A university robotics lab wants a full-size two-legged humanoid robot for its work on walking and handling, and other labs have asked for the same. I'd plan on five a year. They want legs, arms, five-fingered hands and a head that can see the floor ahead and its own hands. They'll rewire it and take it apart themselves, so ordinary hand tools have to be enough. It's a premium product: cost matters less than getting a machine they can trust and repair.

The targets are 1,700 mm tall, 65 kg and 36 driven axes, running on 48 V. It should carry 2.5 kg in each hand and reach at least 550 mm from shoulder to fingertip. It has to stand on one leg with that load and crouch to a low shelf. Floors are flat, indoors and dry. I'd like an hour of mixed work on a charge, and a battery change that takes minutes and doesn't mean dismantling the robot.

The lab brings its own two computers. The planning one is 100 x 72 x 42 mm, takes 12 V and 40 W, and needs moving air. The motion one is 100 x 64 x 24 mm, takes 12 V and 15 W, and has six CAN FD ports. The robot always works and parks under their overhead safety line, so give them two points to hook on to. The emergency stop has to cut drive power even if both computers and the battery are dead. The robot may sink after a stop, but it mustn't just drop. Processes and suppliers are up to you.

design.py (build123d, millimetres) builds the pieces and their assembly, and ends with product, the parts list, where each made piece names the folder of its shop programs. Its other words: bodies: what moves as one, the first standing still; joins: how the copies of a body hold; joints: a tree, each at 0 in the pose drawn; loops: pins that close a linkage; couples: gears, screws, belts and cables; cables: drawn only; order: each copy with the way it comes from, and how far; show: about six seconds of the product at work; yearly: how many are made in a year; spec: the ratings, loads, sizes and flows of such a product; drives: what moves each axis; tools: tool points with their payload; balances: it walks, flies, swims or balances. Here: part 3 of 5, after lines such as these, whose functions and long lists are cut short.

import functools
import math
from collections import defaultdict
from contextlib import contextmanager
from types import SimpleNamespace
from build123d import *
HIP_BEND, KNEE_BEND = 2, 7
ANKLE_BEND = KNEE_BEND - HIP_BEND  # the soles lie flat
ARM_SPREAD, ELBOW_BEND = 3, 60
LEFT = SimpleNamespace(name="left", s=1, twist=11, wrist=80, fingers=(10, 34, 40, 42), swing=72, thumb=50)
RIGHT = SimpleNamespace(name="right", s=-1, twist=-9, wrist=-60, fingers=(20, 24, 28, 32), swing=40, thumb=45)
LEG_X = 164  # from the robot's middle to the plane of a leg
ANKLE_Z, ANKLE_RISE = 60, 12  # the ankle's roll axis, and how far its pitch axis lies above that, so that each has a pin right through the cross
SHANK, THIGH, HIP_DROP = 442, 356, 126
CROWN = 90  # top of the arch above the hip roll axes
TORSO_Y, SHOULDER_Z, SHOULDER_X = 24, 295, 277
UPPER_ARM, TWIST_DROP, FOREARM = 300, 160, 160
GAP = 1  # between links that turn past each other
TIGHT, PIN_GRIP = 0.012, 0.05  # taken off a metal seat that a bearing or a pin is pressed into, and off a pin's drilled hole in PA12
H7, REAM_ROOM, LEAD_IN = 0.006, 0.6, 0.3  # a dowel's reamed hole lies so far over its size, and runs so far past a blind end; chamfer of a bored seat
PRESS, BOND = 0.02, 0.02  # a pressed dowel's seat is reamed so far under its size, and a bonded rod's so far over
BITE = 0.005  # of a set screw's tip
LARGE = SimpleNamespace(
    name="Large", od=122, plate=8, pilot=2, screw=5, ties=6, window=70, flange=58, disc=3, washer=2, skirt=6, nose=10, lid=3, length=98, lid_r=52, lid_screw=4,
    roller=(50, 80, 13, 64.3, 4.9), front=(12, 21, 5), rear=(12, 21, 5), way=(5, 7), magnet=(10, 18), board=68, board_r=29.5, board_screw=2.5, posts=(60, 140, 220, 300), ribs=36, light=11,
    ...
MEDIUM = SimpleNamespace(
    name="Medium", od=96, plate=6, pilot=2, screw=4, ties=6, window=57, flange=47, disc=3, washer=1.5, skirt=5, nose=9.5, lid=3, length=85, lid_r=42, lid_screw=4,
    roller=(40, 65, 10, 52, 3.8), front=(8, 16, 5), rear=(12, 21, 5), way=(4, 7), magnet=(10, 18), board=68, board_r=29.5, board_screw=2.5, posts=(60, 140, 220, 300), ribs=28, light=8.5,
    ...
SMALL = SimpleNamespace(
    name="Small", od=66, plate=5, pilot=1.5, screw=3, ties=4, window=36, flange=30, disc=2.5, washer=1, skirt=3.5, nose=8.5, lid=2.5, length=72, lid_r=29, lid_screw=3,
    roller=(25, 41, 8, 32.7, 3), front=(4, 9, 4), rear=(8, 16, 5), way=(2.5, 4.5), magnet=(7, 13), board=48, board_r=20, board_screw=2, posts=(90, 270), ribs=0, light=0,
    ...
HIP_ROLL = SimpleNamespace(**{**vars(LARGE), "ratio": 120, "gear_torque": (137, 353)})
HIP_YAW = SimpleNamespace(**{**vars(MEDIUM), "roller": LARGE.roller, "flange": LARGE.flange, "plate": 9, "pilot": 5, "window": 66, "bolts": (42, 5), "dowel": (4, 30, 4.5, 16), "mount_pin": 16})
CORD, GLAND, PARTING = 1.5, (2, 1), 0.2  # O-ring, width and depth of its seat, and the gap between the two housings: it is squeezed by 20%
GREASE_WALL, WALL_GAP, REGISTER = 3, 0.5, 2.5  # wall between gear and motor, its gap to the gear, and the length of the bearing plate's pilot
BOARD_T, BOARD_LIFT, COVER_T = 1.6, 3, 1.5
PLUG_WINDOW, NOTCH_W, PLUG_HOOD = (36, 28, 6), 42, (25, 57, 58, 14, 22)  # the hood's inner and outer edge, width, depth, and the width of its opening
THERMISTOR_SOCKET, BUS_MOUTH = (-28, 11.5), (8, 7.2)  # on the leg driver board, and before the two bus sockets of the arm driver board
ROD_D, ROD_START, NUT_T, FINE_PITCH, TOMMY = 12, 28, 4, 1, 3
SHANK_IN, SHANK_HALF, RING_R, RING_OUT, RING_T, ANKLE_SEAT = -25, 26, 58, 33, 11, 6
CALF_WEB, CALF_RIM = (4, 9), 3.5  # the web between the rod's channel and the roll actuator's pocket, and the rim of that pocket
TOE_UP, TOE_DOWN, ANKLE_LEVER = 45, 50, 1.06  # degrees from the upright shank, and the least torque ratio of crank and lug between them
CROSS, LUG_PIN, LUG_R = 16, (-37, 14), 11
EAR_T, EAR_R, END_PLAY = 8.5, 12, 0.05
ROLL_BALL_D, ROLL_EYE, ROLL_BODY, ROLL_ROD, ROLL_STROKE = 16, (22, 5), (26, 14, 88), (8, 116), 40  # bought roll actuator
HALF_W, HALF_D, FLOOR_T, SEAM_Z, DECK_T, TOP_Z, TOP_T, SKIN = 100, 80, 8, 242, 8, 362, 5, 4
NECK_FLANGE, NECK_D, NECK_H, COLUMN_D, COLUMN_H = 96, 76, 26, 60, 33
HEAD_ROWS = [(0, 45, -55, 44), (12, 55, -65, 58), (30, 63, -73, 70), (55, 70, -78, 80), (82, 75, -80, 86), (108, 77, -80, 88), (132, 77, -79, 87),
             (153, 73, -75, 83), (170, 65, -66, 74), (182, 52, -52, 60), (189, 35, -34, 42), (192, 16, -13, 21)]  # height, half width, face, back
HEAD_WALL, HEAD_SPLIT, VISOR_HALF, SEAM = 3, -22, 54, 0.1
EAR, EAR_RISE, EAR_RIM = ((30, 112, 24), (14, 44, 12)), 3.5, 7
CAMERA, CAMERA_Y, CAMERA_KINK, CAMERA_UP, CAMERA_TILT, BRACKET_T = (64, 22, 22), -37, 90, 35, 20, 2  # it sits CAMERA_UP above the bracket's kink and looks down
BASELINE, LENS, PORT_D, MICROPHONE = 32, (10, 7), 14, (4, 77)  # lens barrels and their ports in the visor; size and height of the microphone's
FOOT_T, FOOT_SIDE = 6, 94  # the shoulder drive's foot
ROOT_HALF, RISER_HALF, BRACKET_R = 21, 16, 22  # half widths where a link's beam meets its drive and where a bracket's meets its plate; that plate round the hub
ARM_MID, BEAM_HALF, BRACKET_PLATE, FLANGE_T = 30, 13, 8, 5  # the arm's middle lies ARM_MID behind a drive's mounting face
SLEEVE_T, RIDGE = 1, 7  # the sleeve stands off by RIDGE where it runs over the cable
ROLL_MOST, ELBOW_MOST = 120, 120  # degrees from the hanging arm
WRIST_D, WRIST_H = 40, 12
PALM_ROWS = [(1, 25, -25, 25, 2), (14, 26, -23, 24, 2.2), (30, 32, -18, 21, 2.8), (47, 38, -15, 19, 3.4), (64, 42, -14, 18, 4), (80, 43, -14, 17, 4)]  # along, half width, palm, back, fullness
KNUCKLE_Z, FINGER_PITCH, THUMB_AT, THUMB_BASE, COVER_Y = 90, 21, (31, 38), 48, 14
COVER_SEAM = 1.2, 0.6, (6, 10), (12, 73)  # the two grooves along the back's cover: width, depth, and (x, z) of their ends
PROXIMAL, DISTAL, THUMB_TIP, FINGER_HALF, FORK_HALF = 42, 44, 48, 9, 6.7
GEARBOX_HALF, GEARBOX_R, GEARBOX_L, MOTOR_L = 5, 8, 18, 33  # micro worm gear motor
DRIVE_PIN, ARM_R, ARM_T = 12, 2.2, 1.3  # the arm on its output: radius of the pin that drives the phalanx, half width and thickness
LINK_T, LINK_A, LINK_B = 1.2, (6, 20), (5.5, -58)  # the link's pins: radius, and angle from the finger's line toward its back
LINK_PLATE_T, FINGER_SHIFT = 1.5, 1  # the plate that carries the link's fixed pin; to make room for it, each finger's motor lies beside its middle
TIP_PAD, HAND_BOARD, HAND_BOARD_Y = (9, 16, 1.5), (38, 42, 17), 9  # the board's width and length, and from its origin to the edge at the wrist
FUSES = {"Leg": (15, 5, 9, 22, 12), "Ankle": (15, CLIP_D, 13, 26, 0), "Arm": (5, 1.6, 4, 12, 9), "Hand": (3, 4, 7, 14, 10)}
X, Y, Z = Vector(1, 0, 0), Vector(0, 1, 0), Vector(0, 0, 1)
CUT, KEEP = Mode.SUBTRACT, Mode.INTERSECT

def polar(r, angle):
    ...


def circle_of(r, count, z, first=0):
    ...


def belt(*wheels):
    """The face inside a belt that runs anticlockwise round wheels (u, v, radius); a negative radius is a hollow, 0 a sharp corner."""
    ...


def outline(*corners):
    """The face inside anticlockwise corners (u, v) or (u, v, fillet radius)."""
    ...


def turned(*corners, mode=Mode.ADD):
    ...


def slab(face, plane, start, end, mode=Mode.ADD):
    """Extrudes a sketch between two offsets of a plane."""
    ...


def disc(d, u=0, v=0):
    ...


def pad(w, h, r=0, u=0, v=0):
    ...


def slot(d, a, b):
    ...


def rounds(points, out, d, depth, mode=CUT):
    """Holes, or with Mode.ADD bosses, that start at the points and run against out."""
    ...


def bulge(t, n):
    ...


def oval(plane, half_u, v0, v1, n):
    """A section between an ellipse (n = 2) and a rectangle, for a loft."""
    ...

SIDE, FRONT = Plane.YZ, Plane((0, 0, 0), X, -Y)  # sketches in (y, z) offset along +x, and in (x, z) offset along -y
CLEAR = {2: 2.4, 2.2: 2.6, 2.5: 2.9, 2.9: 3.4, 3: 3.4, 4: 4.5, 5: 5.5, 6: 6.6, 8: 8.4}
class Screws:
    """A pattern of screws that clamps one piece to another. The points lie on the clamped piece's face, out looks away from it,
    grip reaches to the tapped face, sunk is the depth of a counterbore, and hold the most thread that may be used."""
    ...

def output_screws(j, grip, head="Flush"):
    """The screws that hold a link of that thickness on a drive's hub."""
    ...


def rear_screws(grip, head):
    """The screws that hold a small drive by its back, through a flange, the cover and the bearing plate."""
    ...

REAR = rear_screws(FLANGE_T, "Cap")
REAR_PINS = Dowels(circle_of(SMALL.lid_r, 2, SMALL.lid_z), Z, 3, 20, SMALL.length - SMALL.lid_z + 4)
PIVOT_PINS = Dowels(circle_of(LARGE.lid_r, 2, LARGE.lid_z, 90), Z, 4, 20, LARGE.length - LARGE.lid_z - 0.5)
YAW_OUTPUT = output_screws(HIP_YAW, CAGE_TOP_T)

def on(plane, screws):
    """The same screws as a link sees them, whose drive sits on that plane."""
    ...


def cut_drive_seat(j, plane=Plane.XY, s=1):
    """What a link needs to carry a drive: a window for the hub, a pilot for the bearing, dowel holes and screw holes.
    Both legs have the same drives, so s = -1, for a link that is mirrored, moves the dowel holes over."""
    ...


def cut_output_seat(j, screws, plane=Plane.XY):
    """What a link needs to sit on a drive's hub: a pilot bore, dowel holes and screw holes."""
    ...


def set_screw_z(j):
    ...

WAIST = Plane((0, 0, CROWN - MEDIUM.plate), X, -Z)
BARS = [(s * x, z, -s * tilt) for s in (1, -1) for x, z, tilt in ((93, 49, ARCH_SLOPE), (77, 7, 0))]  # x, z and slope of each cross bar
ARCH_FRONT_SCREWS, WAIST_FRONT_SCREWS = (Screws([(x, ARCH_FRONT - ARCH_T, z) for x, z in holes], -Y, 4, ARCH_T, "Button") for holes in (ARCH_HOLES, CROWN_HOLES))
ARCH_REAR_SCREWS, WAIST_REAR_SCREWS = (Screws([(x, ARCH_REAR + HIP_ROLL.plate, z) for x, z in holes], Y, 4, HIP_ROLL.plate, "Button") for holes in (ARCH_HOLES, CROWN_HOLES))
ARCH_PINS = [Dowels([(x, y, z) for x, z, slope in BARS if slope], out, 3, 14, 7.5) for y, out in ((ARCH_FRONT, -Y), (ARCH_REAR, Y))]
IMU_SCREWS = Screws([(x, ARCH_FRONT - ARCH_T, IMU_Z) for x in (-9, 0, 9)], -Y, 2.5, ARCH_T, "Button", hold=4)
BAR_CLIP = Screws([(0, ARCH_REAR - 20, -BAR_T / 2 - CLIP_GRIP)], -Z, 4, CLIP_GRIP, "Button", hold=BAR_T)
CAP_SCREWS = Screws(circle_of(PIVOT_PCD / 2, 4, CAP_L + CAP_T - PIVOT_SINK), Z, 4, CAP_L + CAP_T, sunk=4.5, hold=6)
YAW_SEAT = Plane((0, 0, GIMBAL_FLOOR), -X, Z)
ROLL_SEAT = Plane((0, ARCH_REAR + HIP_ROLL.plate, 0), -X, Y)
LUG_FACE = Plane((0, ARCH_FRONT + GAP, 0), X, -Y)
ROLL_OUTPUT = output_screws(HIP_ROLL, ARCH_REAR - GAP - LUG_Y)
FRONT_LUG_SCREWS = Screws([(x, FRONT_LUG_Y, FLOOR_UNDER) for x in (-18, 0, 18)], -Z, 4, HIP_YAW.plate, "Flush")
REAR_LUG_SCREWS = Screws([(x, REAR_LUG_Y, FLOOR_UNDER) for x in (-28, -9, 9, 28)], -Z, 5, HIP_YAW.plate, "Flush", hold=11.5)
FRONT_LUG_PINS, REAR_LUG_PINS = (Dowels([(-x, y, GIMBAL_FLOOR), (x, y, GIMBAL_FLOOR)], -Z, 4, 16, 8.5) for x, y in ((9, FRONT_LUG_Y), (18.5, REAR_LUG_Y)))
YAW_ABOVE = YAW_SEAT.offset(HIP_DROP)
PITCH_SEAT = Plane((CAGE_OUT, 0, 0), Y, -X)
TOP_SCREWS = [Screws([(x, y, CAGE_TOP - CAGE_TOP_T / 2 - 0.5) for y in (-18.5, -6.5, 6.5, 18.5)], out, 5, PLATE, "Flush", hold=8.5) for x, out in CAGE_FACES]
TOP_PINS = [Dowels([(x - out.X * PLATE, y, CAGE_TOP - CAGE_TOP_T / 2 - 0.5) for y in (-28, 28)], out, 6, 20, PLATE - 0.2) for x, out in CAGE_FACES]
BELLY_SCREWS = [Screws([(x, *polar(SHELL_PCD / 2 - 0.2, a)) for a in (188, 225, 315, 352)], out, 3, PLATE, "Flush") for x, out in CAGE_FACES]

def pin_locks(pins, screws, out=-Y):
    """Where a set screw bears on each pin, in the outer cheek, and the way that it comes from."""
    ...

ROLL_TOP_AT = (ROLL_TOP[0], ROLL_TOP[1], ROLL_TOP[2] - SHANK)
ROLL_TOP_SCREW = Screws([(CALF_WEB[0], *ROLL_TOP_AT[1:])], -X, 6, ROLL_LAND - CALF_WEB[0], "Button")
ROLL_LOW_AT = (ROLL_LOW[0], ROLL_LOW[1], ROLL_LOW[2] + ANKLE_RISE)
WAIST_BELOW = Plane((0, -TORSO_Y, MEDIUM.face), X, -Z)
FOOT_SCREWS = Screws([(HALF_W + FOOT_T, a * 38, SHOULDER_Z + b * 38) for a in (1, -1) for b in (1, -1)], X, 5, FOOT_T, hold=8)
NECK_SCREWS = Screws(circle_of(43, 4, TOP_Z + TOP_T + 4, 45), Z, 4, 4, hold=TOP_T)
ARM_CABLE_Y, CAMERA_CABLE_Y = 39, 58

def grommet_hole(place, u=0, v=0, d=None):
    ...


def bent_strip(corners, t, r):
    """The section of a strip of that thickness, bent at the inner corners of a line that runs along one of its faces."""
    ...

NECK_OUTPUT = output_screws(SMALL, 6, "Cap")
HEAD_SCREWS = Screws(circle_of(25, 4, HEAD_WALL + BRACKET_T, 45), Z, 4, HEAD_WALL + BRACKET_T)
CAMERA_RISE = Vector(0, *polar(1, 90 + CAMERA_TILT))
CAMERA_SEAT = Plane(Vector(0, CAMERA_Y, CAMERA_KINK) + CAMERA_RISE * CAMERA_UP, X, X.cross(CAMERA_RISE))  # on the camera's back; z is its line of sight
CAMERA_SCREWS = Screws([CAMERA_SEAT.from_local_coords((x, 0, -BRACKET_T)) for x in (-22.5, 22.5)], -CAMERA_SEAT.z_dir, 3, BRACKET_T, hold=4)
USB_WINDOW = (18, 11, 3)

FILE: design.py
LENSES = [CAMERA_SEAT.from_local_coords((s * BASELINE / 2, 0, CAMERA[1] + LENS[1])) for s in (1, -1)]
FACE_SCREWS = Screws([(s * x, HEAD_SPLIT + 4, z) for s in (1, -1) for x, z in ((60, 62), (62, 135))], Y, 2.9, 4, "Tapping", hold=9)


def make_neck_base():
    bore, top = SMALL.od / 2 + 1, NECK_H - SMALL.plate
    with BuildPart() as base:
        turned((bore, 0, 0.5), (NECK_FLANGE / 2, 0), (NECK_FLANGE / 2, 4, 0.5), (NECK_D / 2, 4), (NECK_D / 2, NECK_H, 3), (SMALL.window / 2, NECK_H), (SMALL.window / 2, top + SMALL.pilot),
               (SMALL.roller[1] / 2, top + SMALL.pilot), (SMALL.roller[1] / 2, top, LEAD_IN), (bore, top))
        on(Plane((0, 0, top), X, -Z), SMALL.mount).clear()
        SMALL.mount_pins.on(Plane((0, 0, top), X, -Z)).socket(SMALL.plate)
        rounds([(p.X, p.Y, 4) for p in NECK_SCREWS.points], Z, CLEAR[4], 4)
    return base.part


def make_neck_column():
    r, pilot = COLUMN_D / 2, SMALL.cup[3] / 2
    with BuildPart() as column:
        turned((pilot, -COLUMN_H, 0.3), (r, -COLUMN_H, 1), (r, 0, 0.5), (20, 0, 0.5), (20, NECK_OUTPUT.grip - COLUMN_H), (pilot, NECK_OUTPUT.grip - COLUMN_H))
        rounds(circle_of(SMALL.cup[4] / 2, SMALL.cup[5], -COLUMN_H), -Z, CLEAR[3], NECK_OUTPUT.grip)
        SMALL.pins.on(Plane((0, 0, SMALL.face - COLUMN_H), X, -Z)).socket(NECK_OUTPUT.grip)
        HEAD_SCREWS.tap()
    return column.part


@functools.cache
def skull(inset):
    """The head's outer body, or one that lies so far inside it."""
    top = HEAD_ROWS[-1][0]
    return Solid.make_loft([oval(Plane.XY.offset(inset + z * (top - 2 * inset) / top), w - inset, face + inset, back - inset, 3.1) for z, w, face, back in HEAD_ROWS])


def add_visor_zone(grow, mode):
    """The visor runs from the chin up over the crown."""
    zone = outline((-120, HEAD_WALL - grow), (HEAD_SPLIT + grow, HEAD_WALL - grow), (HEAD_SPLIT + grow, 165 - grow), (30 + grow, 165 - grow), (30 + grow, 220), (-120, 220))
    slab(zone, SIDE, -VISOR_HALF - grow, VISOR_HALF + grow, mode)


def add_face_bosses(start, end):
    with BuildPart() as bosses:
        rounds([(p.X, end, p.Z) for p in FACE_SCREWS.points], Y, 10, end - start, Mode.ADD)
        add(skull(HEAD_WALL / 2), mode=KEEP)
    add(bosses.part)


def make_head_shell():
    with BuildPart() as ears:
        slab(belt(*EAR), SIDE, -100, 100)
        add(skull(-EAR_RISE), mode=KEEP)
    with BuildPart() as hollows:
        slab(belt(*[(y, z, r - EAR_RIM) for y, z, r in EAR]), SIDE, -100, 100)
        add(skull(-1), mode=CUT)
    with BuildPart() as shell:
        add([skull(0), ears.part])
        add(hollows.part, mode=CUT)
        add(skull(HEAD_WALL), mode=CUT)
        slab(outline((-120, HEAD_WALL - SEAM), (HEAD_SPLIT, HEAD_WALL - SEAM), (HEAD_SPLIT, 220), (-120, 220)), SIDE, -100, 100, CUT)
        add_visor_zone(SEAM / 2, CUT)
        add_face_bosses(HEAD_SPLIT, 90)
        rounds([(p.X, 100, p.Z) for p in FACE_SCREWS.points], Y, 6.4, 100 - FACE_SCREWS.points[0].Y)
        FACE_SCREWS.clear()
        HEAD_SCREWS.clear()
        rounds([(0, 39, 14)], Z, 14, 16)  # the camera's plug passes here
    return shell.part


def make_cheek():
    with BuildPart() as cheek:
        add(skull(0))
        add(skull(HEAD_WALL), mode=CUT)
        add_face_bosses(HEAD_SPLIT - 60, HEAD_SPLIT)
        slab(outline((-120, HEAD_WALL), (HEAD_SPLIT, HEAD_WALL), (HEAD_SPLIT, 220), (-120, 220)), SIDE, VISOR_HALF + SEAM / 2, 100, KEEP)
        FACE_SCREWS.tap()
    return cheek.part


def make_cheek_right():
    return mirror(make_cheek(), Plane.YZ)


def make_visor():
    with BuildPart() as visor:
        add(skull(0))
        add(skull(HEAD_WALL), mode=CUT)
        add_visor_zone(-SEAM / 2, KEEP)
        rounds([p + CAMERA_SEAT.z_dir * 10 for p in LENSES], CAMERA_SEAT.z_dir, PORT_D, 15)  # the lenses look out through open ports
        rounds([(0, -90, MICROPHONE[1])], -Y, MICROPHONE[0], 20)
    return visor.part


def make_camera_bracket():
    top = CAMERA_SEAT.origin + CAMERA_RISE * (CAMERA[2] / 2 + 1)
    with BuildPart() as bracket:
        slab(bent_strip([(top.Y, top.Z), (CAMERA_Y, CAMERA_KINK), (CAMERA_Y, HEAD_WALL), (26, HEAD_WALL)], BRACKET_T, 3), SIDE, -30, 30)
        HEAD_SCREWS.clear()
        CAMERA_SCREWS.clear()
        slab(pad(*USB_WINDOW), CAMERA_SEAT, -BRACKET_T, 0, CUT)
    return bracket.part


def make_camera():
    w, d, h = CAMERA
    with BuildPart() as camera:
        slab(slot(h, (h / 2 - w / 2, 0), (w / 2 - h / 2, 0)), CAMERA_SEAT, 0, d)
        rounds(LENSES, CAMERA_SEAT.z_dir, *LENS, Mode.ADD)
        slab(pad(9, 3.4, 1.5), CAMERA_SEAT, 0, 6, CUT)  # USB-C socket
        CAMERA_SCREWS.tap()
    return camera.part


# ================================================================ arm: each piece in the frame of the drive that it carries or sits on
SHOULDER_SEAT = HALF_W + FOOT_T + SMALL.length  # x of the pitch drive's mounting face
SHOULDER_LINK = SHOULDER_X - SHOULDER_SEAT + SMALL.face
ELBOW_LINK = UPPER_ARM - TWIST_DROP
BRACKET_L = TWIST_DROP - SMALL.length + SMALL.face  # from the axis to the next drive's back
FOOT_REAR = rear_screws(FOOT_T, "Flush")
BRACKET_OUTPUT = output_screws(SMALL, BRACKET_PLATE)
SHOULDER_OUTPUT, ELBOW_OUTPUT = output_screws(SMALL, 10, "Cap"), output_screws(SMALL, 6, "Cap")
WRIST_OUTPUT = Screws(circle_of(SMALL.cup[4] / 2, SMALL.cup[5], WRIST_H), Z, 3, WRIST_H, sunk=WRIST_H - 6, hold=6)
NEXT_DRIVE = Plane((BRACKET_L + SMALL.length, 0, ARM_MID), Y, -X)  # on a bracket
BEAM_LOW, BEAM_HIGH = 1, 16


def make_shoulder_foot():
    with BuildPart() as foot:
        slab(pad(FOOT_SIDE, FOOT_SIDE, 9), Plane.XY, SMALL.length, SMALL.length + FOOT_T)
        top = SMALL.length + FOOT_T
        for opening in (pad(*PLUG_WINDOW), grommet_hole("Shoulder", ARM_CABLE_Y)):
            slab(opening, Plane.XY, SMALL.length, top, CUT)
        REAR_PINS.socket(top - SMALL.lid_z)
        rounds([(p.Y, p.Z - SHOULDER_Z, top) for p in FOOT_SCREWS.points], Z, CLEAR[5], FOOT_T)
        FOOT_REAR.clear()
    return foot.part


def make_bearing_ring():
    """Shuts the crossed roller bearing of a small drive that is held by its back."""
    j = SMALL
    with BuildPart() as ring:
        turned((j.window / 2, -j.plate), (j.od / 2, -j.plate, 0.4), (j.od / 2, 0), (j.roller[1] / 2, 0, 0.3), (j.roller[1] / 2, -j.pilot), (j.window / 2, -j.pilot))
        j.mount.clear()
    return ring.part


def add_flange(inner, outer, start):
    """A round flange across x, and the beam that joins it."""
    h, way = BEAM_HALF, math.copysign(1, inner)
    slab(disc(SMALL.od, 0, ARM_MID), SIDE, min(inner, outer), max(inner, outer))
    corners = [(start, -h, 3), (inner, -h, 7.5), (inner, -h - 7.6), (outer, -h - 7.6), (outer, h + 7.6), (inner, h + 7.6), (inner, h, 7.5), (start, h, 3)]
    with BuildPart() as beam:
        slab(outline(*corners[::int(way)]), Plane.XY, BEAM_LOW, BEAM_HIGH)
        slab(disc(SMALL.od, 0, ARM_MID), SIDE, -200, 200, KEEP)
    add(beam.part)


def arm_link(length, screws):
    """From the hub of one drive, which lies across x at -length, to the seat of the next."""
    h, r = BEAM_HALF, SMALL.od / 2
    with BuildPart() as link:
        slab(belt((0, 0, r), (-56, h - 3, 3), (-56, 3 - h, 3)), Plane.XY, -SMALL.plate, 0)
        root = outline((-59, -h, 3), (-29, -ROOT_HALF, 1), (-29, ROOT_HALF, 1), (-59, h, 3)) - disc(SMALL.od + 1)  # the beam's root wraps the drive
        slab(root.face(), Plane.XY, 0, BEAM_HIGH)
        add_flange(screws.grip - length, -length, -36)
        cut_drive_seat(SMALL)
        cut_output_seat(SMALL, screws, Plane((SMALL.face - length, 0, ARM_MID), Y, -X))
    return link.part


def make_shoulder_link():
    return arm_link(SHOULDER_LINK, SHOULDER_OUTPUT)


def make_elbow_link():
    return arm_link(ELBOW_LINK, ELBOW_OUTPUT)


def make_arm_bracket():
    """From the hub of the roll or elbow drive to the back of the twist or wrist drive."""
    h = RISER_HALF
    with BuildPart() as bracket:
        slab(belt((0, 0, BRACKET_R), (51, 3 - h, 3), (51, h - 3, 3)), Plane.XY, SMALL.face - BRACKET_PLATE, SMALL.face)
        slab(pad(18, 2 * h, 3, 45), Plane.XY, SMALL.face, BEAM_LOW)
        add_flange(BRACKET_L - FLANGE_T, BRACKET_L, 36)
        cut_output_seat(SMALL, BRACKET_OUTPUT)
        slab(pad(*PLUG_WINDOW), NEXT_DRIVE, SMALL.length, SMALL.length + FLANGE_T, CUT)
        REAR_PINS.on(NEXT_DRIVE).socket(SMALL.length - SMALL.lid_z + FLANGE_T)
        on(NEXT_DRIVE, REAR).clear()
    return bracket.part


def hoop(frame, origin, normal, half_u, half_v, n=2, ridge=RIDGE):
    """A section of a sleeve; u looks to the back, where the cable runs."""
    return Plane(frame * Plane(origin, Y, normal).location), half_u, half_v, n, ridge


def sleeve_rows(hoops, inset):
    """Rows of points round the hoops, whose corners are cut twice: four rows to a hoop."""
    rows = [[plane.from_local_coords(((a - inset) * bulge(u, n) + ridge * max(u, 0) ** 8, (b - inset) * bulge(v, n))) for u, v in (polar(-1, 10 * k) for k in range(36))] for plane, a, b, n, ridge in hoops]
    for _ in range(2):
        rows = [rows[0], *([p + (q - p) * f for p, q in zip(a, b)] for a, b in zip(rows, rows[1:]) for f in (0.25, 0.75)), rows[-1]]
    return rows


def sleeve(hoops, lap, upper):
    """The length of sleeve above or below a fold; lap names the rows between which the upper length lies over the lower."""
    skins = []
    for t in (0, SLEEVE_T):
        rows, wide = sleeve_rows(hoops, t), sleeve_rows(hoops, t - 1.7 * SLEEVE_T)
        flared = [[p + (q - p) * min(1, max(0, (i - lap[0] + 7) / 6)) for p, q in zip(a, b)] for i, (a, b) in enumerate(zip(rows, wide))]
        rows = flared[:lap[1]] if upper else rows[lap[0]:]
        skins.append([Edge.make_spline(row, periodic=True, parameters=list(range(len(row) + 1))) for row in (rows[0], *rows[3:-2:2], rows[-1])])
    rings = skins[0] + skins[1][::-1]
    return Solid(Shell([Face.make_surface_from_curves(a, b) for a, b in zip(rings, rings[1:] + rings[:1])])).fix()


CUFF = SMALL.od / 2 + SLEEVE_T  # stretched over a drive


def shoulder_hoops():
    """From the shoulder link's flange to the twist joint."""
    level, upper = Location(), Rot(0, -ARM_SPREAD, 0)
    hoops = [hoop(level, (x, y, 0), X, half, high, n, RIDGE + 1) for x, y, half, high, n in ((-90, 0, CUFF, CUFF, 2), (-84, 0, CUFF, CUFF, 2), (-73, 0, 38, 35, 2.2), (-61, 0.5, 42.5, 35.5, 2.7))]
    for turn, near, reach, n in ((0, 8, 81, 3.8), (18, 9, 90, 5.5), (36, 12, 103, 7), (54, 12, 103, 7), (72, 9, 91, 5.5), (90, 8, 82, 4.2)):
        (c, d), mid = polar(1, -turn), (reach + near) / 2
        hoops.append(hoop(upper, (-45 - d * mid, 1, -45 + c * mid), (c, 0, d), 47.5, mid - near, n, 2))
    hoops += [hoop(upper, (0, y, z), -Z, half, wide, n) for z, y, half, wide, n in
              ((-66, -1, 45.5, 37, 3.4), (-92, 0, 37.5, 36.5, 2.2), (-120, 0, 35, 35, 2), (-142, 0, CUFF, CUFF, 2), (0.7 - TWIST_DROP, 0, CUFF, CUFF, 2))]
    return hoops


def elbow_hoops():
    """From the twist joint to the wrist drive, as it lies over the bent elbow."""
    level, forearm, inside = Location(), Pos(0, 0, -ELBOW_LINK) * Rot(-ELBOW_BEND, 0, 0), 52
    hoops = [hoop(level, (x, 0, z), -Z, half, wide, n) for z, x, half, wide, n in
             ((0.5, 0, CUFF, CUFF, 2), (-10, 0, CUFF, CUFF, 2), (-32, 0, 33.5, 34.5, 2.2), (-58, 0, 32.5, 37, 2.5), (-84, 1, 32.5, 43, 3.2))]
    for k, (near, reach, n) in enumerate(((18, 84, 5), (20, 93, 7), (22, 98, 8), (20, 93.5, 7), (18, 85, 5))):  # these fan out from a line in the crook
        crook = Pos(0, -inside, inside * math.tan(math.radians(ELBOW_BEND / 2)) - ELBOW_LINK) * Rot(-ELBOW_BEND * k / 4, 0, 0)
        hoops.append(hoop(crook, (1.5, (reach + near) / 2, 0), -Z, (reach - near) / 2, 48, n, 0))
    hoops += [hoop(forearm, (x, 0, z), -Z, half, wide, n) for z, x, half, wide, n in
              ((-54, 0, 33.5, 47, 3.8), (-78, 0, 36, 37.5, 2.3), (-104, 0, 35.5, 35.5, 2), (-128, 0, CUFF, CUFF, 2), (-146, 0, CUFF, CUFF, 2))]
    return hoops


SLEEVES = {  # hoops, lap, whether it is the upper length, and the beam at the end of its swing: plane, angle, the side that it comes from, and its half width
    "shoulder": (shoulder_hoops, (29, 33), True, (FRONT.offset(ARM_MID), ROLL_MOST - 90, -1, RISER_HALF)),
    "upper arm": (shoulder_hoops, (29, 33), False, (FRONT.offset(ARM_MID), 180 + ARM_SPREAD - ROLL_MOST, 1, ROOT_HALF + 4)),
    "elbow": (elbow_hoops, (29, 33), True, (Plane((-ARM_MID, 0, -ELBOW_LINK), -Y, -X), ELBOW_MOST - 90, -1, RISER_HALF)),
    "forearm": (elbow_hoops, (29, 33), False, (Plane((-ARM_MID, 0, -ELBOW_LINK), -Y, -X), 90 - ELBOW_MOST + ELBOW_BEND, 1, RISER_HALF))}


def make_sleeve(length):
    hoops, lap, upper, (plane, angle, side, half) = SLEEVES[length]
    with BuildPart() as cloth:
        add(sleeve(hoops(), lap, upper))
        slab(Rot(0, 0, angle) * pad(90, 80, 4, 65, side * (37 - half)), plane, -BEAM_HIGH - 1, BRACKET_PLATE - SMALL.face + 1, CUT)
    return cloth.part


def make_sleeve_right(length):
    return mirror(make_sleeve(length), Plane.YZ)


# ================================================================ hand: origin on the wrist drive's hub, z toward the fingers, y toward the back, thumb at -x
FINGERS = "index", "middle", "ring", "little"
FINGER_X = [(k - 1.5) * FINGER_PITCH for k in range(4)]
THUMB_SEAT = Plane((-THUMB_AT[0], 0, THUMB_AT[1]), Z, -X)
BEND_SEAT = Plane((0, 0, THUMB_BASE), Y, Z)  # on the thumb's base
MOTOR_SCREW = Screws([(0, -GEARBOX_R - 2, 4 - GEARBOX_L)], -Y, 2, 2, hold=4)
KNUCKLE_SCREW = Screws([(0, GEARBOX_R + 5, 4 - GEARBOX_L)], Y, 2, 5, hold=5)  # a finger's second one, from the back of the hand
HAND_BOARD_Z = 38
HAND_BOARD_SCREWS = Screws([(0, HAND_BOARD_Y + BOARD_T, HAND_BOARD_Z + z) for z in (9, -13)], Y, 2.2, BOARD_T, "Tapping", hold=5)
BACK_SCREWS = Screws([(x, COVER_Y + 1.5, 66) for x in (-FINGER_PITCH, FINGER_PITCH)], Y, 2.2, 1.5, "Tapping", hold=8)
PIN_A, PIN_B = polar(*LINK_A)[::-1], polar(*LINK_B)[::-1]  # (y, z) from the knuckle, and from the middle joint
LINK_L = math.dist(PIN_A, (PIN_B[0], PIN_B[1] + PROXIMAL))
LINK_X = GEARBOX_HALF + LINK_PLATE_T + 0.2
LINK_WALL, FINGER_SIDE = LINK_X + LINK_T + 0.3, FINGER_HALF + 2 * FINGER_SHIFT  # inside and outside of a finger's fork, on the link's side
PLUG_WAY = (10, 3.4)  # a finger motor's plug passes it
LEAD_Z, THUMB_LEAD = KNUCKLE_Z - MOTOR_L - 3, 5.9  # where the leads of the fingers run, and how far the thumb's lies beside its first motor


def wrist_screw(angle):
    """One of the three screws that hold the palm on the wrist spigot."""
    return Screws([(*polar(23, angle), WRIST_H / 2 + 1)], Vector(polar(1, angle)), 3, 23 - WRIST_D / 2, hold=5)


WRIST_SCREWS = [wrist_screw(a) for a in (30, 150, 270)]
WRIST_HUB = Plane((0, 0, SMALL.face), X, -Z)
HAND_ENTRY = (-2, 30.5)  # (y, z) of the cable's hole in the little finger's side


def make_wrist_spigot():
    r, pilot = WRIST_D / 2, SMALL.cup[3] / 2
    with BuildPart() as spigot:
        turned((pilot, 0, 0.3), (r, 0, 0.3), (r, WRIST_H, 0.8), (pilot, WRIST_H))
        WRIST_OUTPUT.clear()
        SMALL.pins.on(WRIST_HUB).socket(pointed=True)
        for screw in WRIST_SCREWS:
            screw.tap()
    return spigot.part


@functools.cache
def hand_body():
    return Solid.make_loft([oval(Plane.XY.offset(z), half, palm, back, n) for z, half, palm, back, n in PALM_ROWS])


def back_outline(less):
    return outline((-17 + less, 12 + less, 5), (17 - less, 12 + less, 5), (34 - less, 71 - less, 5), (-34 + less, 71 - less, 5))


def cut_motor_slot(plane, screws=(MOTOR_SCREW,)):
    with Locations(plane.location * Pos(0, 0, -MOTOR_L - 0.5)):
        Box(2 * GEARBOX_HALF + 0.3, 2 * GEARBOX_R + 0.3, 2 * MOTOR_L, align=(Align.CENTER, Align.CENTER, Align.MIN), mode=CUT)
    for screw in screws:
        seat, out = plane.from_local_coords(screw.points[0]), plane.y_dir * screw.out.Y
        rounds([seat], out, CLEAR[2], screw.grip + 1)
        rounds([seat + out * 12], out, 4.4, 12)

def make_palm(s=1):
    """Both hands have the same fingers, so s = -1, for the palm that is mirrored, moves their motors and link plates over."""
    width, length, edge = HAND_BOARD
    with BuildPart() as palm:
        add(hand_body())
        slab(back_outline(0), FRONT, -40, -COVER_Y, CUT)  # seat of the back cover
        slab(pad(width + 2, length + 2, 3, 0, HAND_BOARD_Z - edge + length / 2), FRONT, -COVER_Y - 9, -GEARBOX_R, CUT)  # room for the board
        slab(pad(width + 2, 2 * edge + 4, 3, 0, HAND_BOARD_Z + 1), FRONT, -HAND_BOARD_Y, GEARBOX_R, CUT)  # and for its plugs
        rounds(HAND_BOARD_SCREWS.below(BOARD_T), Y, 6, HAND_BOARD_Y + GEARBOX_R + 1, Mode.ADD)
        rounds([(0, 0, 0)], -Z, WRIST_D + 0.2, WRIST_H)
        for x in FINGER_X:
            cut_motor_slot(Plane((x - s * FINGER_SHIFT, 0, KNUCKLE_Z)), (MOTOR_SCREW, KNUCKLE_SCREW))
            slab(pad(2 * LINK_PLATE_T + 0.4, 2 * GEARBOX_R + 0.3, 0, x + s * (GEARBOX_HALF - FINGER_SHIFT)), Plane.XY, KNUCKLE_Z - GEARBOX_L - 0.3, KNUCKLE_Z, CUT)  # the link plate's tail
        cut_motor_slot(THUMB_SEAT)
        slab(pad(40, 2 * FINGER_HALF + 4, 2, 10 - THUMB_AT[0] - 20, THUMB_AT[1]), FRONT, -GEARBOX_R - 1, 30, CUT)  # the thumb swings here
        for screw in WRIST_SCREWS:
            screw.clear()
            rounds(screw.below(-8), screw.out, 6.2, 8)
        HAND_BOARD_SCREWS.tap()
        BACK_SCREWS.tap()
        slab(pad(2 * FINGER_X[-1] + 6, 7, 2, -s * FINGER_SHIFT, LEAD_Z), FRONT, -6, 2, CUT)  # ways for the motors' leads
        slab(pad(*PLUG_WAY, 1, 0, THUMB_AT[1] + THUMB_LEAD + 0.5), SIDE, -THUMB_AT[0], 13 - THUMB_AT[0], CUT)
        rounds([(45, *HAND_ENTRY)], X, 12, 27)  # the cable comes in with its plug
    return palm.part


def make_palm_right():
    return mirror(make_palm(-1), Plane.YZ)


def make_hand_cover():
    width, depth, start, end = COVER_SEAM
    with BuildPart() as seams:
        for k in (-1, 1):
            slab(slot(width, (k * start[0], start[1]), (k * end[0], end[1])), FRONT, -40, -COVER_Y)
        add(Pos(0, -depth, 0) * hand_body(), mode=CUT)
    with BuildPart() as cover:
        add(hand_body())
        slab(back_outline(0.2), FRONT, -40, -COVER_Y, KEEP)
        add(seams.part, mode=CUT)
        BACK_SCREWS.clear()
        rounds(BACK_SCREWS.below(-8), Y, 4.8, 8)
    return cover.part


def make_hand_board():
    with BuildPart() as board:
        with BuildSketch():
            add(pad(*HAND_BOARD[:2], 2, 0, HAND_BOARD[2] - HAND_BOARD[1] / 2))
            with Locations(*[(p.X, HAND_BOARD_Z - p.Z) for p in HAND_BOARD_SCREWS.points]):
                Circle(1.2, mode=CUT)
        extrude(amount=BOARD_T)
    return board.part


def make_finger_motor():
    """Gearbox and motor; the output lies along x at the origin."""
    r = GEARBOX_R
    with BuildPart() as case:
        slab(belt((0, 0, r), (-r, -GEARBOX_L, 0), (r, -GEARBOX_L, 0)), SIDE, -GEARBOX_HALF, GEARBOX_HALF)
        rounds([(0, 2, -GEARBOX_L)], Z, 2 * GEARBOX_HALF - 0.2, MOTOR_L - GEARBOX_L, Mode.ADD)
        rounds([(GEARBOX_HALF, 0, 0)], X, 5.1, 2 * GEARBOX_HALF)
        MOTOR_SCREW.tap()
        KNUCKLE_SCREW.tap()
    return case.part


def make_finger_motor_output():
    with BuildPart() as hub:
        slab(disc(5), SIDE, 0.2 - FORK_HALF, FORK_HALF - 0.2)
        slab(slot(2 * ARM_R, (0, 0), (0, DRIVE_PIN)), SIDE, 0.2 - FORK_HALF, 0.2 - FORK_HALF + ARM_T)
        for z, d in ((0, 3 - TIGHT), (DRIVE_PIN, 2.05)):
            rounds([(FORK_HALF, 0, z)], X, d, 2 * FORK_HALF)
    return hub.part


def make_link_plate():
    """It carries the link's fixed pin. It is bonded to the gearbox's side, round the output, and its tail sits in the palm's slot."""
    r = GEARBOX_R
    with BuildPart() as plate:
        with BuildSketch():
            add(belt((0, 0, r), (*PIN_A, 2.7), (0, 0, r), (1 - r, 1 - GEARBOX_L, 1), (r - 1, 1 - GEARBOX_L, 1)))
            add([disc(5.2), disc(2 - PRESS, *PIN_A)], mode=CUT)
        extrude(amount=LINK_PLATE_T)
    return plate.part


def cut_knuckle_fork(z, reach, wall=FORK_HALF):
    slab(pad(40, 40, 0, 0, z + reach - math.copysign(20, reach)), SIDE, -FORK_HALF, wall, CUT)


def cut_drive_arm():
    """The slot for the arm on the motor's output, and the hole for the pin through it."""
    slab(pad(20, 10, 0, ARM_R + 0.3 - 10, DRIVE_PIN - 1.5), SIDE, -FORK_HALF, -GEARBOX_HALF, CUT)
    rounds([(-FINGER_HALF - 1, 0, DRIVE_PIN)], -X, 2 - PIN_GRIP, 7)


def add_finger_tip(root, length):
    """A rounded tip with a flat inner face, which carries the pad."""
    rows = ((root, 8.6, 7.5), (0.55 * length, 8.2, 6.6), (0.8 * length, 7.2, 4.5), (0.94 * length, 5.4, 1.2), (length, 2.8, -2.2))
    loft([Face(oval(Plane.XY.offset(z), half, -7.5 if z < 0.9 * length else -5 - half / 3, back, 3)) for z, half, back in rows])
    slab(pad(30, TIP_PAD[1] + 0.4, 0, 0, 0.68 * length), FRONT, 6.2, 12, CUT)


def make_proximal():
    """It is drawn about its motor's middle."""
    width = FINGER_HALF + FINGER_SIDE
    with BuildPart() as phalanx:
        slab(belt((0, 0, 8.5), (0, PROXIMAL, 7.5)), SIDE, -FINGER_HALF, FINGER_SIDE)
        slab(pad(width, 17.2, 3.5, FINGER_SHIFT), Plane.XY, -20, 60, KEEP)
        cut_knuckle_fork(0, GEARBOX_R + 1, LINK_WALL)
        cut_knuckle_fork(PROXIMAL, -8.5, LINK_WALL)
        slab(pad(20, 60, 0, -3.6, PROXIMAL / 2), SIDE, LINK_X - 0.3, LINK_WALL, CUT)  # the link's slot
        rounds([(FINGER_SIDE, 0, 0)], X, 3 - PIN_GRIP, width)
        cut_drive_arm()
        rounds([(FINGER_SIDE, 0, PROXIMAL)], X, 2 - PIN_GRIP, width)
    return phalanx.part


def make_distal():
    side = LINK_X - 0.2 - FINGER_SHIFT
    with BuildPart() as phalanx:
        add_finger_tip(8.6, DISTAL)
        slab(belt((0, 0, 7.3), (6, 10, 0), (-6, 10, 0)), SIDE, 0.2 - FORK_HALF - FINGER_SHIFT, side)
        rounds([(FINGER_HALF, 0, 0)], X, 2.2, 2 * FINGER_HALF)
        rounds([(side, *PIN_B)], X, 2 - PIN_GRIP, 4.5)
    return phalanx.part


def make_finger_link():
    with BuildPart() as link:
        with BuildSketch():
            add(slot(4.4, (0, 0), (LINK_L, 0)))
            with Locations((0, 0), (LINK_L, 0)):
                Circle(1.1, mode=CUT)
        extrude(amount=LINK_T)
    return link.part


def make_thumb_base():
    end = THUMB_BASE - 10
    with BuildPart() as base:
        slab(belt((0, 0, 7.5), (7.5, end, 0), (-7.5, end, 0)), SIDE, -FINGER_HALF, FINGER_HALF)
        slab(pad(20, 15, 2.5, 1), Plane.XY, GEARBOX_R + 1, end)
        cut_knuckle_fork(0, GEARBOX_R + 1)
        cut_motor_slot(BEND_SEAT)
        rounds([(FINGER_HALF, 0, 0)], X, 3 - PIN_GRIP, 2 * FINGER_HALF)
        cut_drive_arm()
        slab(pad(*PLUG_WAY[::-1], 1, 4.8), Plane.XY, GEARBOX_R, THUMB_BASE - MOTOR_L + 2, CUT)  # the second motor's lead
    return base.part


def make_thumb_tip():
    with BuildPart() as tip:
        add_finger_tip(GEARBOX_R + 1.2, THUMB_TIP)
        slab(belt((0, 0, 7.5), (5, 17, 0), (-5, 17, 0)), SIDE, -FINGER_HALF, FINGER_HALF)
        cut_knuckle_fork(0, GEARBOX_R + 1)
        rounds([(FINGER_HALF, 0, 0)], X, 3 - PIN_GRIP, 2 * FINGER_HALF)
        cut_drive_arm()
    return tip.part


def make_finger_pad():
    with BuildPart() as rubber:
        slab(pad(*TIP_PAD[:2], 3), Plane.XY, 0, TIP_PAD[2])
    return rubber.part


# ================================================================ putting it together
PLACES, BODIES = defaultdict(list), defaultdict(list)
JOINS, JOINTS, LOOPS, COUPLES, MOTORS, CABLES = [], [], [], [], [], []
CASES = {}  # the frame of each joint's drive
ORDER = [[]]  # the steps of the whole, then those of each group that is being built aside


def numbers(vector):
    return [round(v, 4) for v in vector]


class Link:
    """A body, and the frame in which its pieces are drawn. With s = -1, points and directions are mirrored for the right side."""

    def __init__(self, body, frame, s=1):
        self.body, self.frame, self.s = body, frame, s

    def mirrored(self, v):
        v = Vector(v)
        return Vector(self.s * v.X, v.Y, v.Z)

    def seat(self, origin, z=Z, x=None):
        return Plane(origin=self.mirrored(origin), x_dir=self.mirrored(x) if x else None, z_dir=self.mirrored(z)).location

    def on(self, plane):
        return self.seat(plane.origin, plane.z_dir, plane.x_dir)

    def part(self, at, body=None):
        """The same body, or another, in a frame of its own that is not mirrored."""
        return Link(body or self.body, self.frame * at)

    def point(self, p):
        return numbers((self.frame * Pos(self.mirrored(p))).position)

    def way(self, v):
        return numbers((self.frame * Pos(self.mirrored(v))).position - self.frame.position)

    def place(self, piece, at=Location()):
        PLACES[piece].append(self.frame * at)
        BODIES[self.body].append(f"{piece}-{len(PLACES[piece])}")
        return BODIES[self.body][-1]

    def step(self, copies, way=None, travel=150):
        """way is where the copies come from, or a list of straight moves from their place outward."""
        how = {"path": [self.way(move) for move in way]} if isinstance(way, list) else {"from": self.way(way), "travel": travel} if way else {}
        ORDER[-1].append({"put": list(copies), **how})

    def put(self, piece, way=None, at=Location(), travel=150, join=None):
        copy = self.place(piece, at)
        self.step([copy], way, travel)
        if join:
            JOINS.append([copy, *join])
        return copy

    def screw(self, screws, deep=0):
        """deep: how far the heads lie below the face through which they are reached."""
        copies = [self.place(screws.piece, self.seat(p, screws.out)) for p in screws.below(screws.sunk)]
        self.step(copies, screws.out, screws.length + math.ceil(screws.sunk) + deep + 2)
        return copies

    def pin(self, dowels, *holders):
        """holders: the piece that they are pressed into, or one for each."""
        copies = [self.place(dowels.piece, self.seat(p + dowels.out * (dowels.proud - dowels.length), dowels.out)) for p in dowels.points]
        self.step(copies, dowels.out, dowels.length + 3)
        JOINS.extend([copy, holder, "press"] for copy, holder in zip(copies, holders * len(copies)))

    def lock(self, d, point, out, travel=30):
        """A set screw whose tip bears on that point."""
        self.put(f"Set screw M{d}", out, self.seat(point + out * (d + 1), out), travel)

    @contextmanager
    def aside(self, name, way=None, travel=150):
        """What is put inside this block is built aside, and then comes in as one."""
        ORDER.append([])
        yield
        group = {"group": name, "steps": ORDER.pop()}
        ORDER[-1].append(group)
        self.step(["@" + name], way, travel)

    def joint(self, name, parent, at=(0, 0, 0), axis=X, span=None, kind="hinge", **more):
        """This body's joint on its parent. The axis is mirrored as an axis of turning, so that both sides count their angles alike."""
        turn = [v * (self.s if kind != "slide" else 1) for v in self.way(axis)]
        JOINTS.append({"name": name, "type": kind, "on": parent.body, "moves": self.body, "at": self.point(at), "axis": turn, **({"range": span} if span else {}), **more})

    def loop(self, other, at, axis=X, **more):
        LOOPS.append({"between": [self.body, other.body], "at": self.point(at), "axis": self.way(axis), **more})


def cable(d, *points, finish="black rubber"):
    """points: a link, a place on it, and the way that the cable runs there."""
    CABLES.append({"d": d, "finish": finish, "through": [[link.body, link.point(p), link.way(Vector(way).normalized())] for link, p, way in points]})


SPLICES = {}


def fit_fuse(name, kind, link, splice, out, way):
    """A lead leaves its trunk at splice, along out, and passes its fuse first."""
    *_, length, distance = FUSES[kind]
    out = Vector(out).normalized()
    near = Vector(splice) + out * distance
    link.put(f"{kind} fuse", way, link.seat(near, out), 20)
    SPLICES[name] = SimpleNamespace(on=lambda along: (link, splice, along), sleeve=[(link, near + out * length, -out), (link, near, -out)], end=(link, splice, -out))


def fused(name):
    """The last points of a lead: through its fuse to its splice."""
    return [*SPLICES[name].sleeve, SPLICES[name].end]


def wire_motor(j, case):
    """The leads of the winding and its thermistor, through the bearing plate to the board; on a small drive they lie flat and share a plug."""
    x, winding, top = -j.motor[3] / 2, j.lid_z - REGISTER - 1, j.board_z + BOARD_T
    if j is SMALL:
        cable(1.4, (case, (x - 1.4, 0, winding), Z), (case, (x - 1.4, 0, j.back), (-0.3, 0, 1)), (case, (-17, 0, top + 1), X), finish="red rubber")
        return
    for y in (-3.5, 0, 3.5):  # one lead of 1 mm2 for each phase
        cable(2.2, (case, (x - 1.2, y, winding), Z), (case, (x - 1.1, y, j.back), Z), (case, (x - 0.2 if x < -30 else x - 1.6, y, top - 2), (0.4, 0, 1)), (case, (-19, y, top + 2.6), X), finish="red rubber")
    cable(1, (case, (x - 1.2, 5.6, winding), Z), (case, (x - 1, 5.4, j.back), Z), (case, (-32, 5, top + 2), Y), (case, (*THERMISTOR_SOCKET, top + 1.5), (1, 1, 0)), finish="white rubber")


def fit_bearing(piece, outer, inner, at, way, travel=30):
    """Both rings of a bearing go in together; at and way are given in the outer link's frame."""
    rings = outer.place(f"{piece} outer ring", at), outer.part(at, inner.body).place(f"{piece} inner ring")
    outer.step(rings, way, travel)
    return rings


def build_output(j, joint, case, out, gear, gear_housing):
    """Output bearing, hub and flexspline, pinned and screwed together; the rotor's front bearing is pressed into the hub."""
    own, rotor = "Hip yaw" if j is HIP_YAW else j.name, Link(f"{joint} rotor", case.frame)

    def fit_rollers(way):
        return fit_bearing(f"{'Large' if j is HIP_YAW else j.name} crossed roller", case, out, Pos(0, 0, -j.pilot), way)

    def fit_hub():
        hub = out.put(f"{own} output hub")
        out.pin(j.pins, hub)
        rod = out.put(f"{j.name} sense rod", Z, Pos(0, 0, j.rod_z), 25, (hub, "glue"))  # with retaining compound
        JOINS.append([fit_bearing(f"Bearing {BEARINGS[j.front]}", out, rotor, Pos(0, 0, j.spigot - j.front[2]), Z, j.rod)[0], hub, "press"])
        return hub, rod

    def fit_cup():
        out.put(f"{own} clamp disc", Z, Pos(0, 0, j.seat))
        flexspline = out.put(f"{gear} flexspline", Z)
        out.put(f"{j.name} cup washer", Z, Pos(0, 0, j.spigot - j.washer))
        out.screw(j.flex)
        return flexspline

    if j is HIP_YAW:  # its bearing covers the tie screws, so all this comes in last, from the front
        with out.aside(f"{joint} output", -Z, j.rod + 30):
            (hub, rod), rollers, flexspline = fit_hub(), fit_rollers(Z), fit_cup()
    else:
        rollers = fit_rollers(-Z)
        with out.aside(f"{joint} hub", -Z, j.rod + 30):
            hub, rod = fit_hub()
        flexspline = fit_cup()
    JOINS.extend([[rollers[0], gear_housing, "press"], [rollers[1], hub, "press"]])  # these are pushed in by hand, and clamped by their faces
    return rod, flexspline


def build_drive(j, joint, case, out, first=False, travel=110, turns=None, lever=1):
    """Builds a drive aside, and brings it to its place, output first. case and out are the two links, each in the drive's frame.
    It drives joint; turns names its own joint, where a linkage lies between."""
    size, gear, rotor = j.name, "Hip roll" if j is HIP_ROLL else j.name, Link(f"{joint} rotor", case.frame)
    with case.aside(f"{joint} drive", None if first else Z, travel):
        gear_housing = case.put(f"{'Hip yaw' if j is HIP_YAW else size} gear housing")
        if j is not HIP_YAW:
            rod, flexspline = build_output(j, joint, case, out, gear, gear_housing)
        case.pin(j.spline_pins, gear_housing)
        case.put(f"{gear} circular spline", Z)
        case.put(f"{size} O-ring", Z, Pos(0, 0, j.spline_z + j.skirt + (PARTING - GLAND[1]) / 2), 80)
        with case.aside(f"{joint} motor", Z, 90):
            motor_housing = case.put(f"{size} motor housing")
            case.put(f"Shaft seal {j.seal[0]}", Z, Pos(0, 0, j.motor_z + WALL_GAP), 40, (motor_housing, "press"))
            stator = case.put(f"{size} stator", Z, travel=50, join=(motor_housing, "glue"))
            with rotor.aside(f"{joint} rotor", Z, 80):
                shaft = rotor.put(f"{size} rotor shaft")
                if j.key:
                    rotor.put(f"{size} key", -X, travel=30, join=(shaft, "press"))
                magnets = rotor.put(f"{size} rotor", Z, Pos(0, 0, j.stack_z - 2), 40, (shaft, "glue"))
                JOINS.append([fit_bearing(f"Bearing {BEARINGS[j.rear]}", case, rotor, Pos(0, 0, j.rear_z), Z)[1], shaft, "press"])
                rotor.put(f"Ring magnet {j.magnet[1]}", Z, Pos(0, 0, j.magnet_z), 10, (shaft, "glue"))
            generator = rotor.put(f"{gear} wave generator", -Z, travel=60)
            rotor.lock(j.wave[3], Vector(j.wave[2] / 2 - 0.5 - BITE, 0, set_screw_z(j)), X, 60)
        case.screw(j.tie)
        if j is HIP_YAW:
            rod, flexspline = build_output(j, joint, case, out, gear, gear_housing)
        out.put("Sense magnet", Z, Pos(0, 0, j.magnet_z), 10, (rod, "glue"))
        case.put(f"Shim {j.rear[1]}", Z, Pos(0, 0, j.rear_z + j.rear[2]), 20)
        plate = case.put(f"{size} bearing plate", Z, travel=30)
        case.put("Lead grommet", Z, Pos(-j.motor[3] / 2, 0, j.back), 10, (plate, "press"))
        case.put("Arm driver board" if j is SMALL else "Leg driver board", Z, Pos(0, 0, j.board_z), 20)
        case.screw(j.held)
        case.put("Pivot cover" if joint.endswith("hip pitch") else f"{size} cover", Z, travel=30)
        if joint.endswith("hip pitch"):
            case.pin(PIVOT_PINS, motor_housing)
        if joint.endswith(("shoulder pitch", "arm twist", "wrist")):  # these are held by their backs
            case.pin(REAR_PINS, motor_housing)
        else:
            case.pin(j.mount_pins, gear_housing)
        case.screw(j.cover)
    CASES[joint] = case
    wire_motor(j, case)
    driven = next(k for k in JOINTS if k["name"] == (turns or joint))
    JOINTS.append({"name": rotor.body, "type": "hinge", "on": case.body, "moves": rotor.body, "at": case.point((0, 0, j.stack_z)), "axis": driven["axis"]})
    COUPLES.append({"follows": rotor.body, "drive": turns or joint, "ratio": -j.ratio, "between": [generator, flexspline], "unit": True})
    MOTORS.append({"joint": joint, "by": [stator, magnets], "rated": int(lever * j.rated), "peak": int(lever * j.peak), "speed": int(6 * j.rpm / j.ratio / lever), "brake": False})
    return gear_housing


BEARINGS = {(4, 9, 4): 684, (8, 16, 5): 688, (12, 21, 5): 6801}


def fit_pivot(outer, inner, at, seat):
    """A support bearing in the outer link, and the cap that holds it on the inner one; at is the inner link's face."""
    face = inner.part(at)
    rings = fit_bearing("Pivot bearing", face.part(Location(), outer.body), inner, Pos(0, 0, GAP + 1), Z, 40)
    JOINS.append([rings[0], seat, "press"])
    face.put("Pivot cap", Z, travel=45)
    face.screw(CAP_SCREWS)


def fit_rod_end(rod, link, ball_axis, fine=False):
    """A rod end with its lock nut; the rod's frame lies on the ball, which belongs to link."""
    ball = Link(link.body, Plane(rod.frame.position, x_dir=ball_axis).location)
    kind, nut = ("Fine rod end", "Lock nut M8x1") if fine else ("Rod end", "Lock nut M8")
    rod.step([rod.place(f"{kind} body"), ball.place(f"{kind} ball")])
    rod.put(nut, Z, Pos(0, 0, ROD_START - NUT_T), 25)


def fit_clip(link, screw, toward):
    """A P-clip under its screw; the cable lies toward that side."""
    link.put("Cable clip", screw.out, link.seat(screw.below(screw.grip)[0], screw.out, toward), 20)
    link.screw(screw)


def strut(body, a, b, across):
    """The two ends of a strut between two points, each with z toward the other."""
    a, b, across = Vector(a), Vector(b), Vector(across)
    along = (b - a).normalized()
    return [Link(body, Plane(p, across - along * across.dot(along), along * k).location) for p, k in ((a, 1), (b, -1))]


def turned_round(link):
    """What is alike in front and behind serves on the right side when it is turned round."""
    return Rot(0, 0, 90 - 90 * link.s)


# ---------------------------------------------------------------- pelvis and legs
HIP_Z = ANKLE_Z + ANKLE_RISE + polar(THIGH, HIP_BEND)[0] + polar(SHANK, ANKLE_BEND)[0]
pelvis = Link("pelvis", Pos(0, 0, HIP_Z + HIP_DROP))
torso = Link("torso", pelvis.frame * Pos(0, TORSO_Y, CROWN + GAP))


def leg_links(side):
    n, s = side.name, side.s
    hip = Pos(s * LEG_X, 0, HIP_Z)
    thigh = hip * Rot(-HIP_BEND, 0, 0)
    shank = thigh * Pos(0, 0, -THIGH) * Rot(KNEE_BEND, 0, 0)
    ankle = shank * Pos(0, 0, -SHANK) * Rot(-ANKLE_BEND, 0, 0)
    frames = dict(gimbal=hip * Pos(0, 0, HIP_DROP), cage=hip, thigh=thigh, shank=shank, cross=ankle, foot=ankle * Pos(0, 0, -ANKLE_RISE))
    leg = SimpleNamespace(name=n, s=s, **{part: Link(f"{n} {part}", frame, s) for part, frame in frames.items()})
    leg.gimbal.joint(f"{n} hip roll", pelvis, axis=-Y, span=[-20, 40])
    leg.cage.joint(f"{n} hip yaw", leg.gimbal, axis=Z, span=[-45, 45])
    leg.thigh.joint(f"{n} hip pitch", leg.cage, span=[HIP_BEND - 90, HIP_BEND + 90])
    leg.shank.joint(f"{n} knee", leg.thigh, span=[-KNEE_BEND, 135 - KNEE_BEND])
    leg.cross.joint(f"{n} ankle pitch", leg.shank, span=[ANKLE_BEND - TOE_UP, ANKLE_BEND + TOE_DOWN])
    leg.foot.joint(f"{n} ankle roll", leg.cross, axis=Y, span=[-25, 25])
    return leg


LEGS = [leg_links(side) for side in (LEFT, RIGHT)]


def build_gimbal(leg):
    gimbal, seat = leg.gimbal, leg.gimbal.on(ROLL_SEAT)
    case, out = gimbal.part(seat, pelvis.body), gimbal.part(seat)
    build_drive(HIP_ROLL, f"{leg.name} hip roll", case, out)
    case.screw(HIP_ROLL.mount)
    lug = gimbal.put("Rear lug", -Y)
    out.screw(ROLL_OUTPUT)
    case = gimbal.part(gimbal.on(YAW_SEAT))
    with gimbal.aside(f"{leg.name} gimbal", -Z):
        gimbal.put("Gimbal floor")
        build_drive(HIP_YAW, f"{leg.name} hip yaw", case, case.part(Location(), leg.cage.body))
        case.screw(HIP_YAW.mount)
        gimbal.pin(FRONT_LUG_PINS, gimbal.put("Front lug", -Y, travel=30))
        gimbal.screw(FRONT_LUG_SCREWS)
    gimbal.pin(REAR_LUG_PINS, lug)
    gimbal.screw(REAR_LUG_SCREWS)


def build_pelvis():
    pelvis.put("Rear arch")
    pelvis.put("Waist plate", -Y)
    pelvis.screw(WAIST_REAR_SCREWS)
    torso.joint("waist", pelvis, (0, -TORSO_Y, 0), Z, [-45, 45])
    case = pelvis.part(WAIST.location)
    build_drive(MEDIUM, "waist", case, torso.part(WAIST_BELOW.location))
    case.screw(MEDIUM.mount)
    upper_bars = []
    for x, z, slope in BARS:
        bar = pelvis.part(Pos(x, 0, z) * Rot(0, -slope, 0))
        copy = bar.put("Cross bar", -Y)
        if slope:
            upper_bars.append(copy)
        else:
            fit_clip(bar, BAR_CLIP, X * math.copysign(1, -x))
    pelvis.pin(ARCH_PINS[1], *upper_bars)
    pelvis.screw(ARCH_REAR_SCREWS)
    for leg in LEGS:
        build_gimbal(leg)
    with pelvis.aside("front arch", -Y):
        arch = pelvis.put("Front arch")
        pelvis.put("Inertial unit", Y)
        pelvis.screw(IMU_SCREWS)
    pelvis.pin(ARCH_PINS[0], *upper_bars)
    pelvis.screw(ARCH_FRONT_SCREWS)
    pelvis.screw(WAIST_FRONT_SCREWS)
    for leg in LEGS:
        fit_pivot(pelvis, leg.gimbal, LUG_FACE.location, arch)


def build_cage(leg):
    cage, way = leg.cage, turned_round(leg.cage)
    top = cage.put("Cage top", -Z, way)
    cage.part(YAW_ABOVE.location).screw(YAW_OUTPUT)
    cage.put("Cage plate", X, way)
    cage.pin(TOP_PINS[0], top)
    cage.screw(TOP_SCREWS[0])
    case = cage.part(cage.on(PITCH_SEAT))
    build_drive(LARGE, f"{leg.name} hip pitch", case, leg.thigh.part(leg.thigh.on(PITCH_SEAT)))
    case.screw(LARGE.mount)
    cage.put("Cage belly", -Z, way)
    cage.screw(BELLY_SCREWS[0])
    cage.put("Cage ring", -X, way, 60)
    cage.pin(TOP_PINS[1], top)
    cage.screw(TOP_SCREWS[1])
    cage.screw(BELLY_SCREWS[1])


def fit_bushes(piece, link, holder, axis, way_out):
    """Two flanged bushes, pressed into a fork from between its cheeks."""
    for out in (axis, -axis):
        link.put(piece, [-out * 11, way_out * 60], link.seat(out * (CROSS + END_PLAY), out), join=(holder, "press"))


def fit_crank_pins(leg, crank, pins, screws, lock):
    crank.pin(pins)
    for point, out in pin_locks(pins, screws, Y * -leg.s):
        crank.lock(lock, point - out * BITE, out, 10)


def fit_roll_actuator(leg):
    """It goes into the calf's pocket from the outside, and hangs there by its upper ball."""
    n, shank, foot = leg.name, leg.shank, leg.foot
    body, end = strut(f"{n} roll actuator", shank.point(ROLL_TOP_AT), foot.point(ROLL_LOW_AT), X)
    rod = Link(f"{n} roll rod", end.frame)
    body.joint(body.body, shank, axis=Z, kind="ball")
    rod.joint(rod.body, body, axis=Z, kind="slide", span=[-ROLL_STROKE / 2, ROLL_STROKE / 2])
    rod.loop(foot, (0, 0, 0), type="ball")
    parts = [body.place("Roll actuator body"), rod.place("Roll actuator rod")]
    shank.step([*parts, shank.place("Roll actuator ball", shank.seat(ROLL_TOP_AT, Z, -X)), foot.place("Roll actuator ball", foot.seat(ROLL_LOW_AT, Z, X))], X, 60)
    shank.screw(ROLL_TOP_SCREW, CALF_WEB[0] - SHANK_IN)
    MOTORS.append({"joint": f"{n} ankle roll", "by": parts, "rated": 15, "peak": 36, "speed": 280, "brake": False})  # on a lever of 30 mm; it is 44 under an upright shank
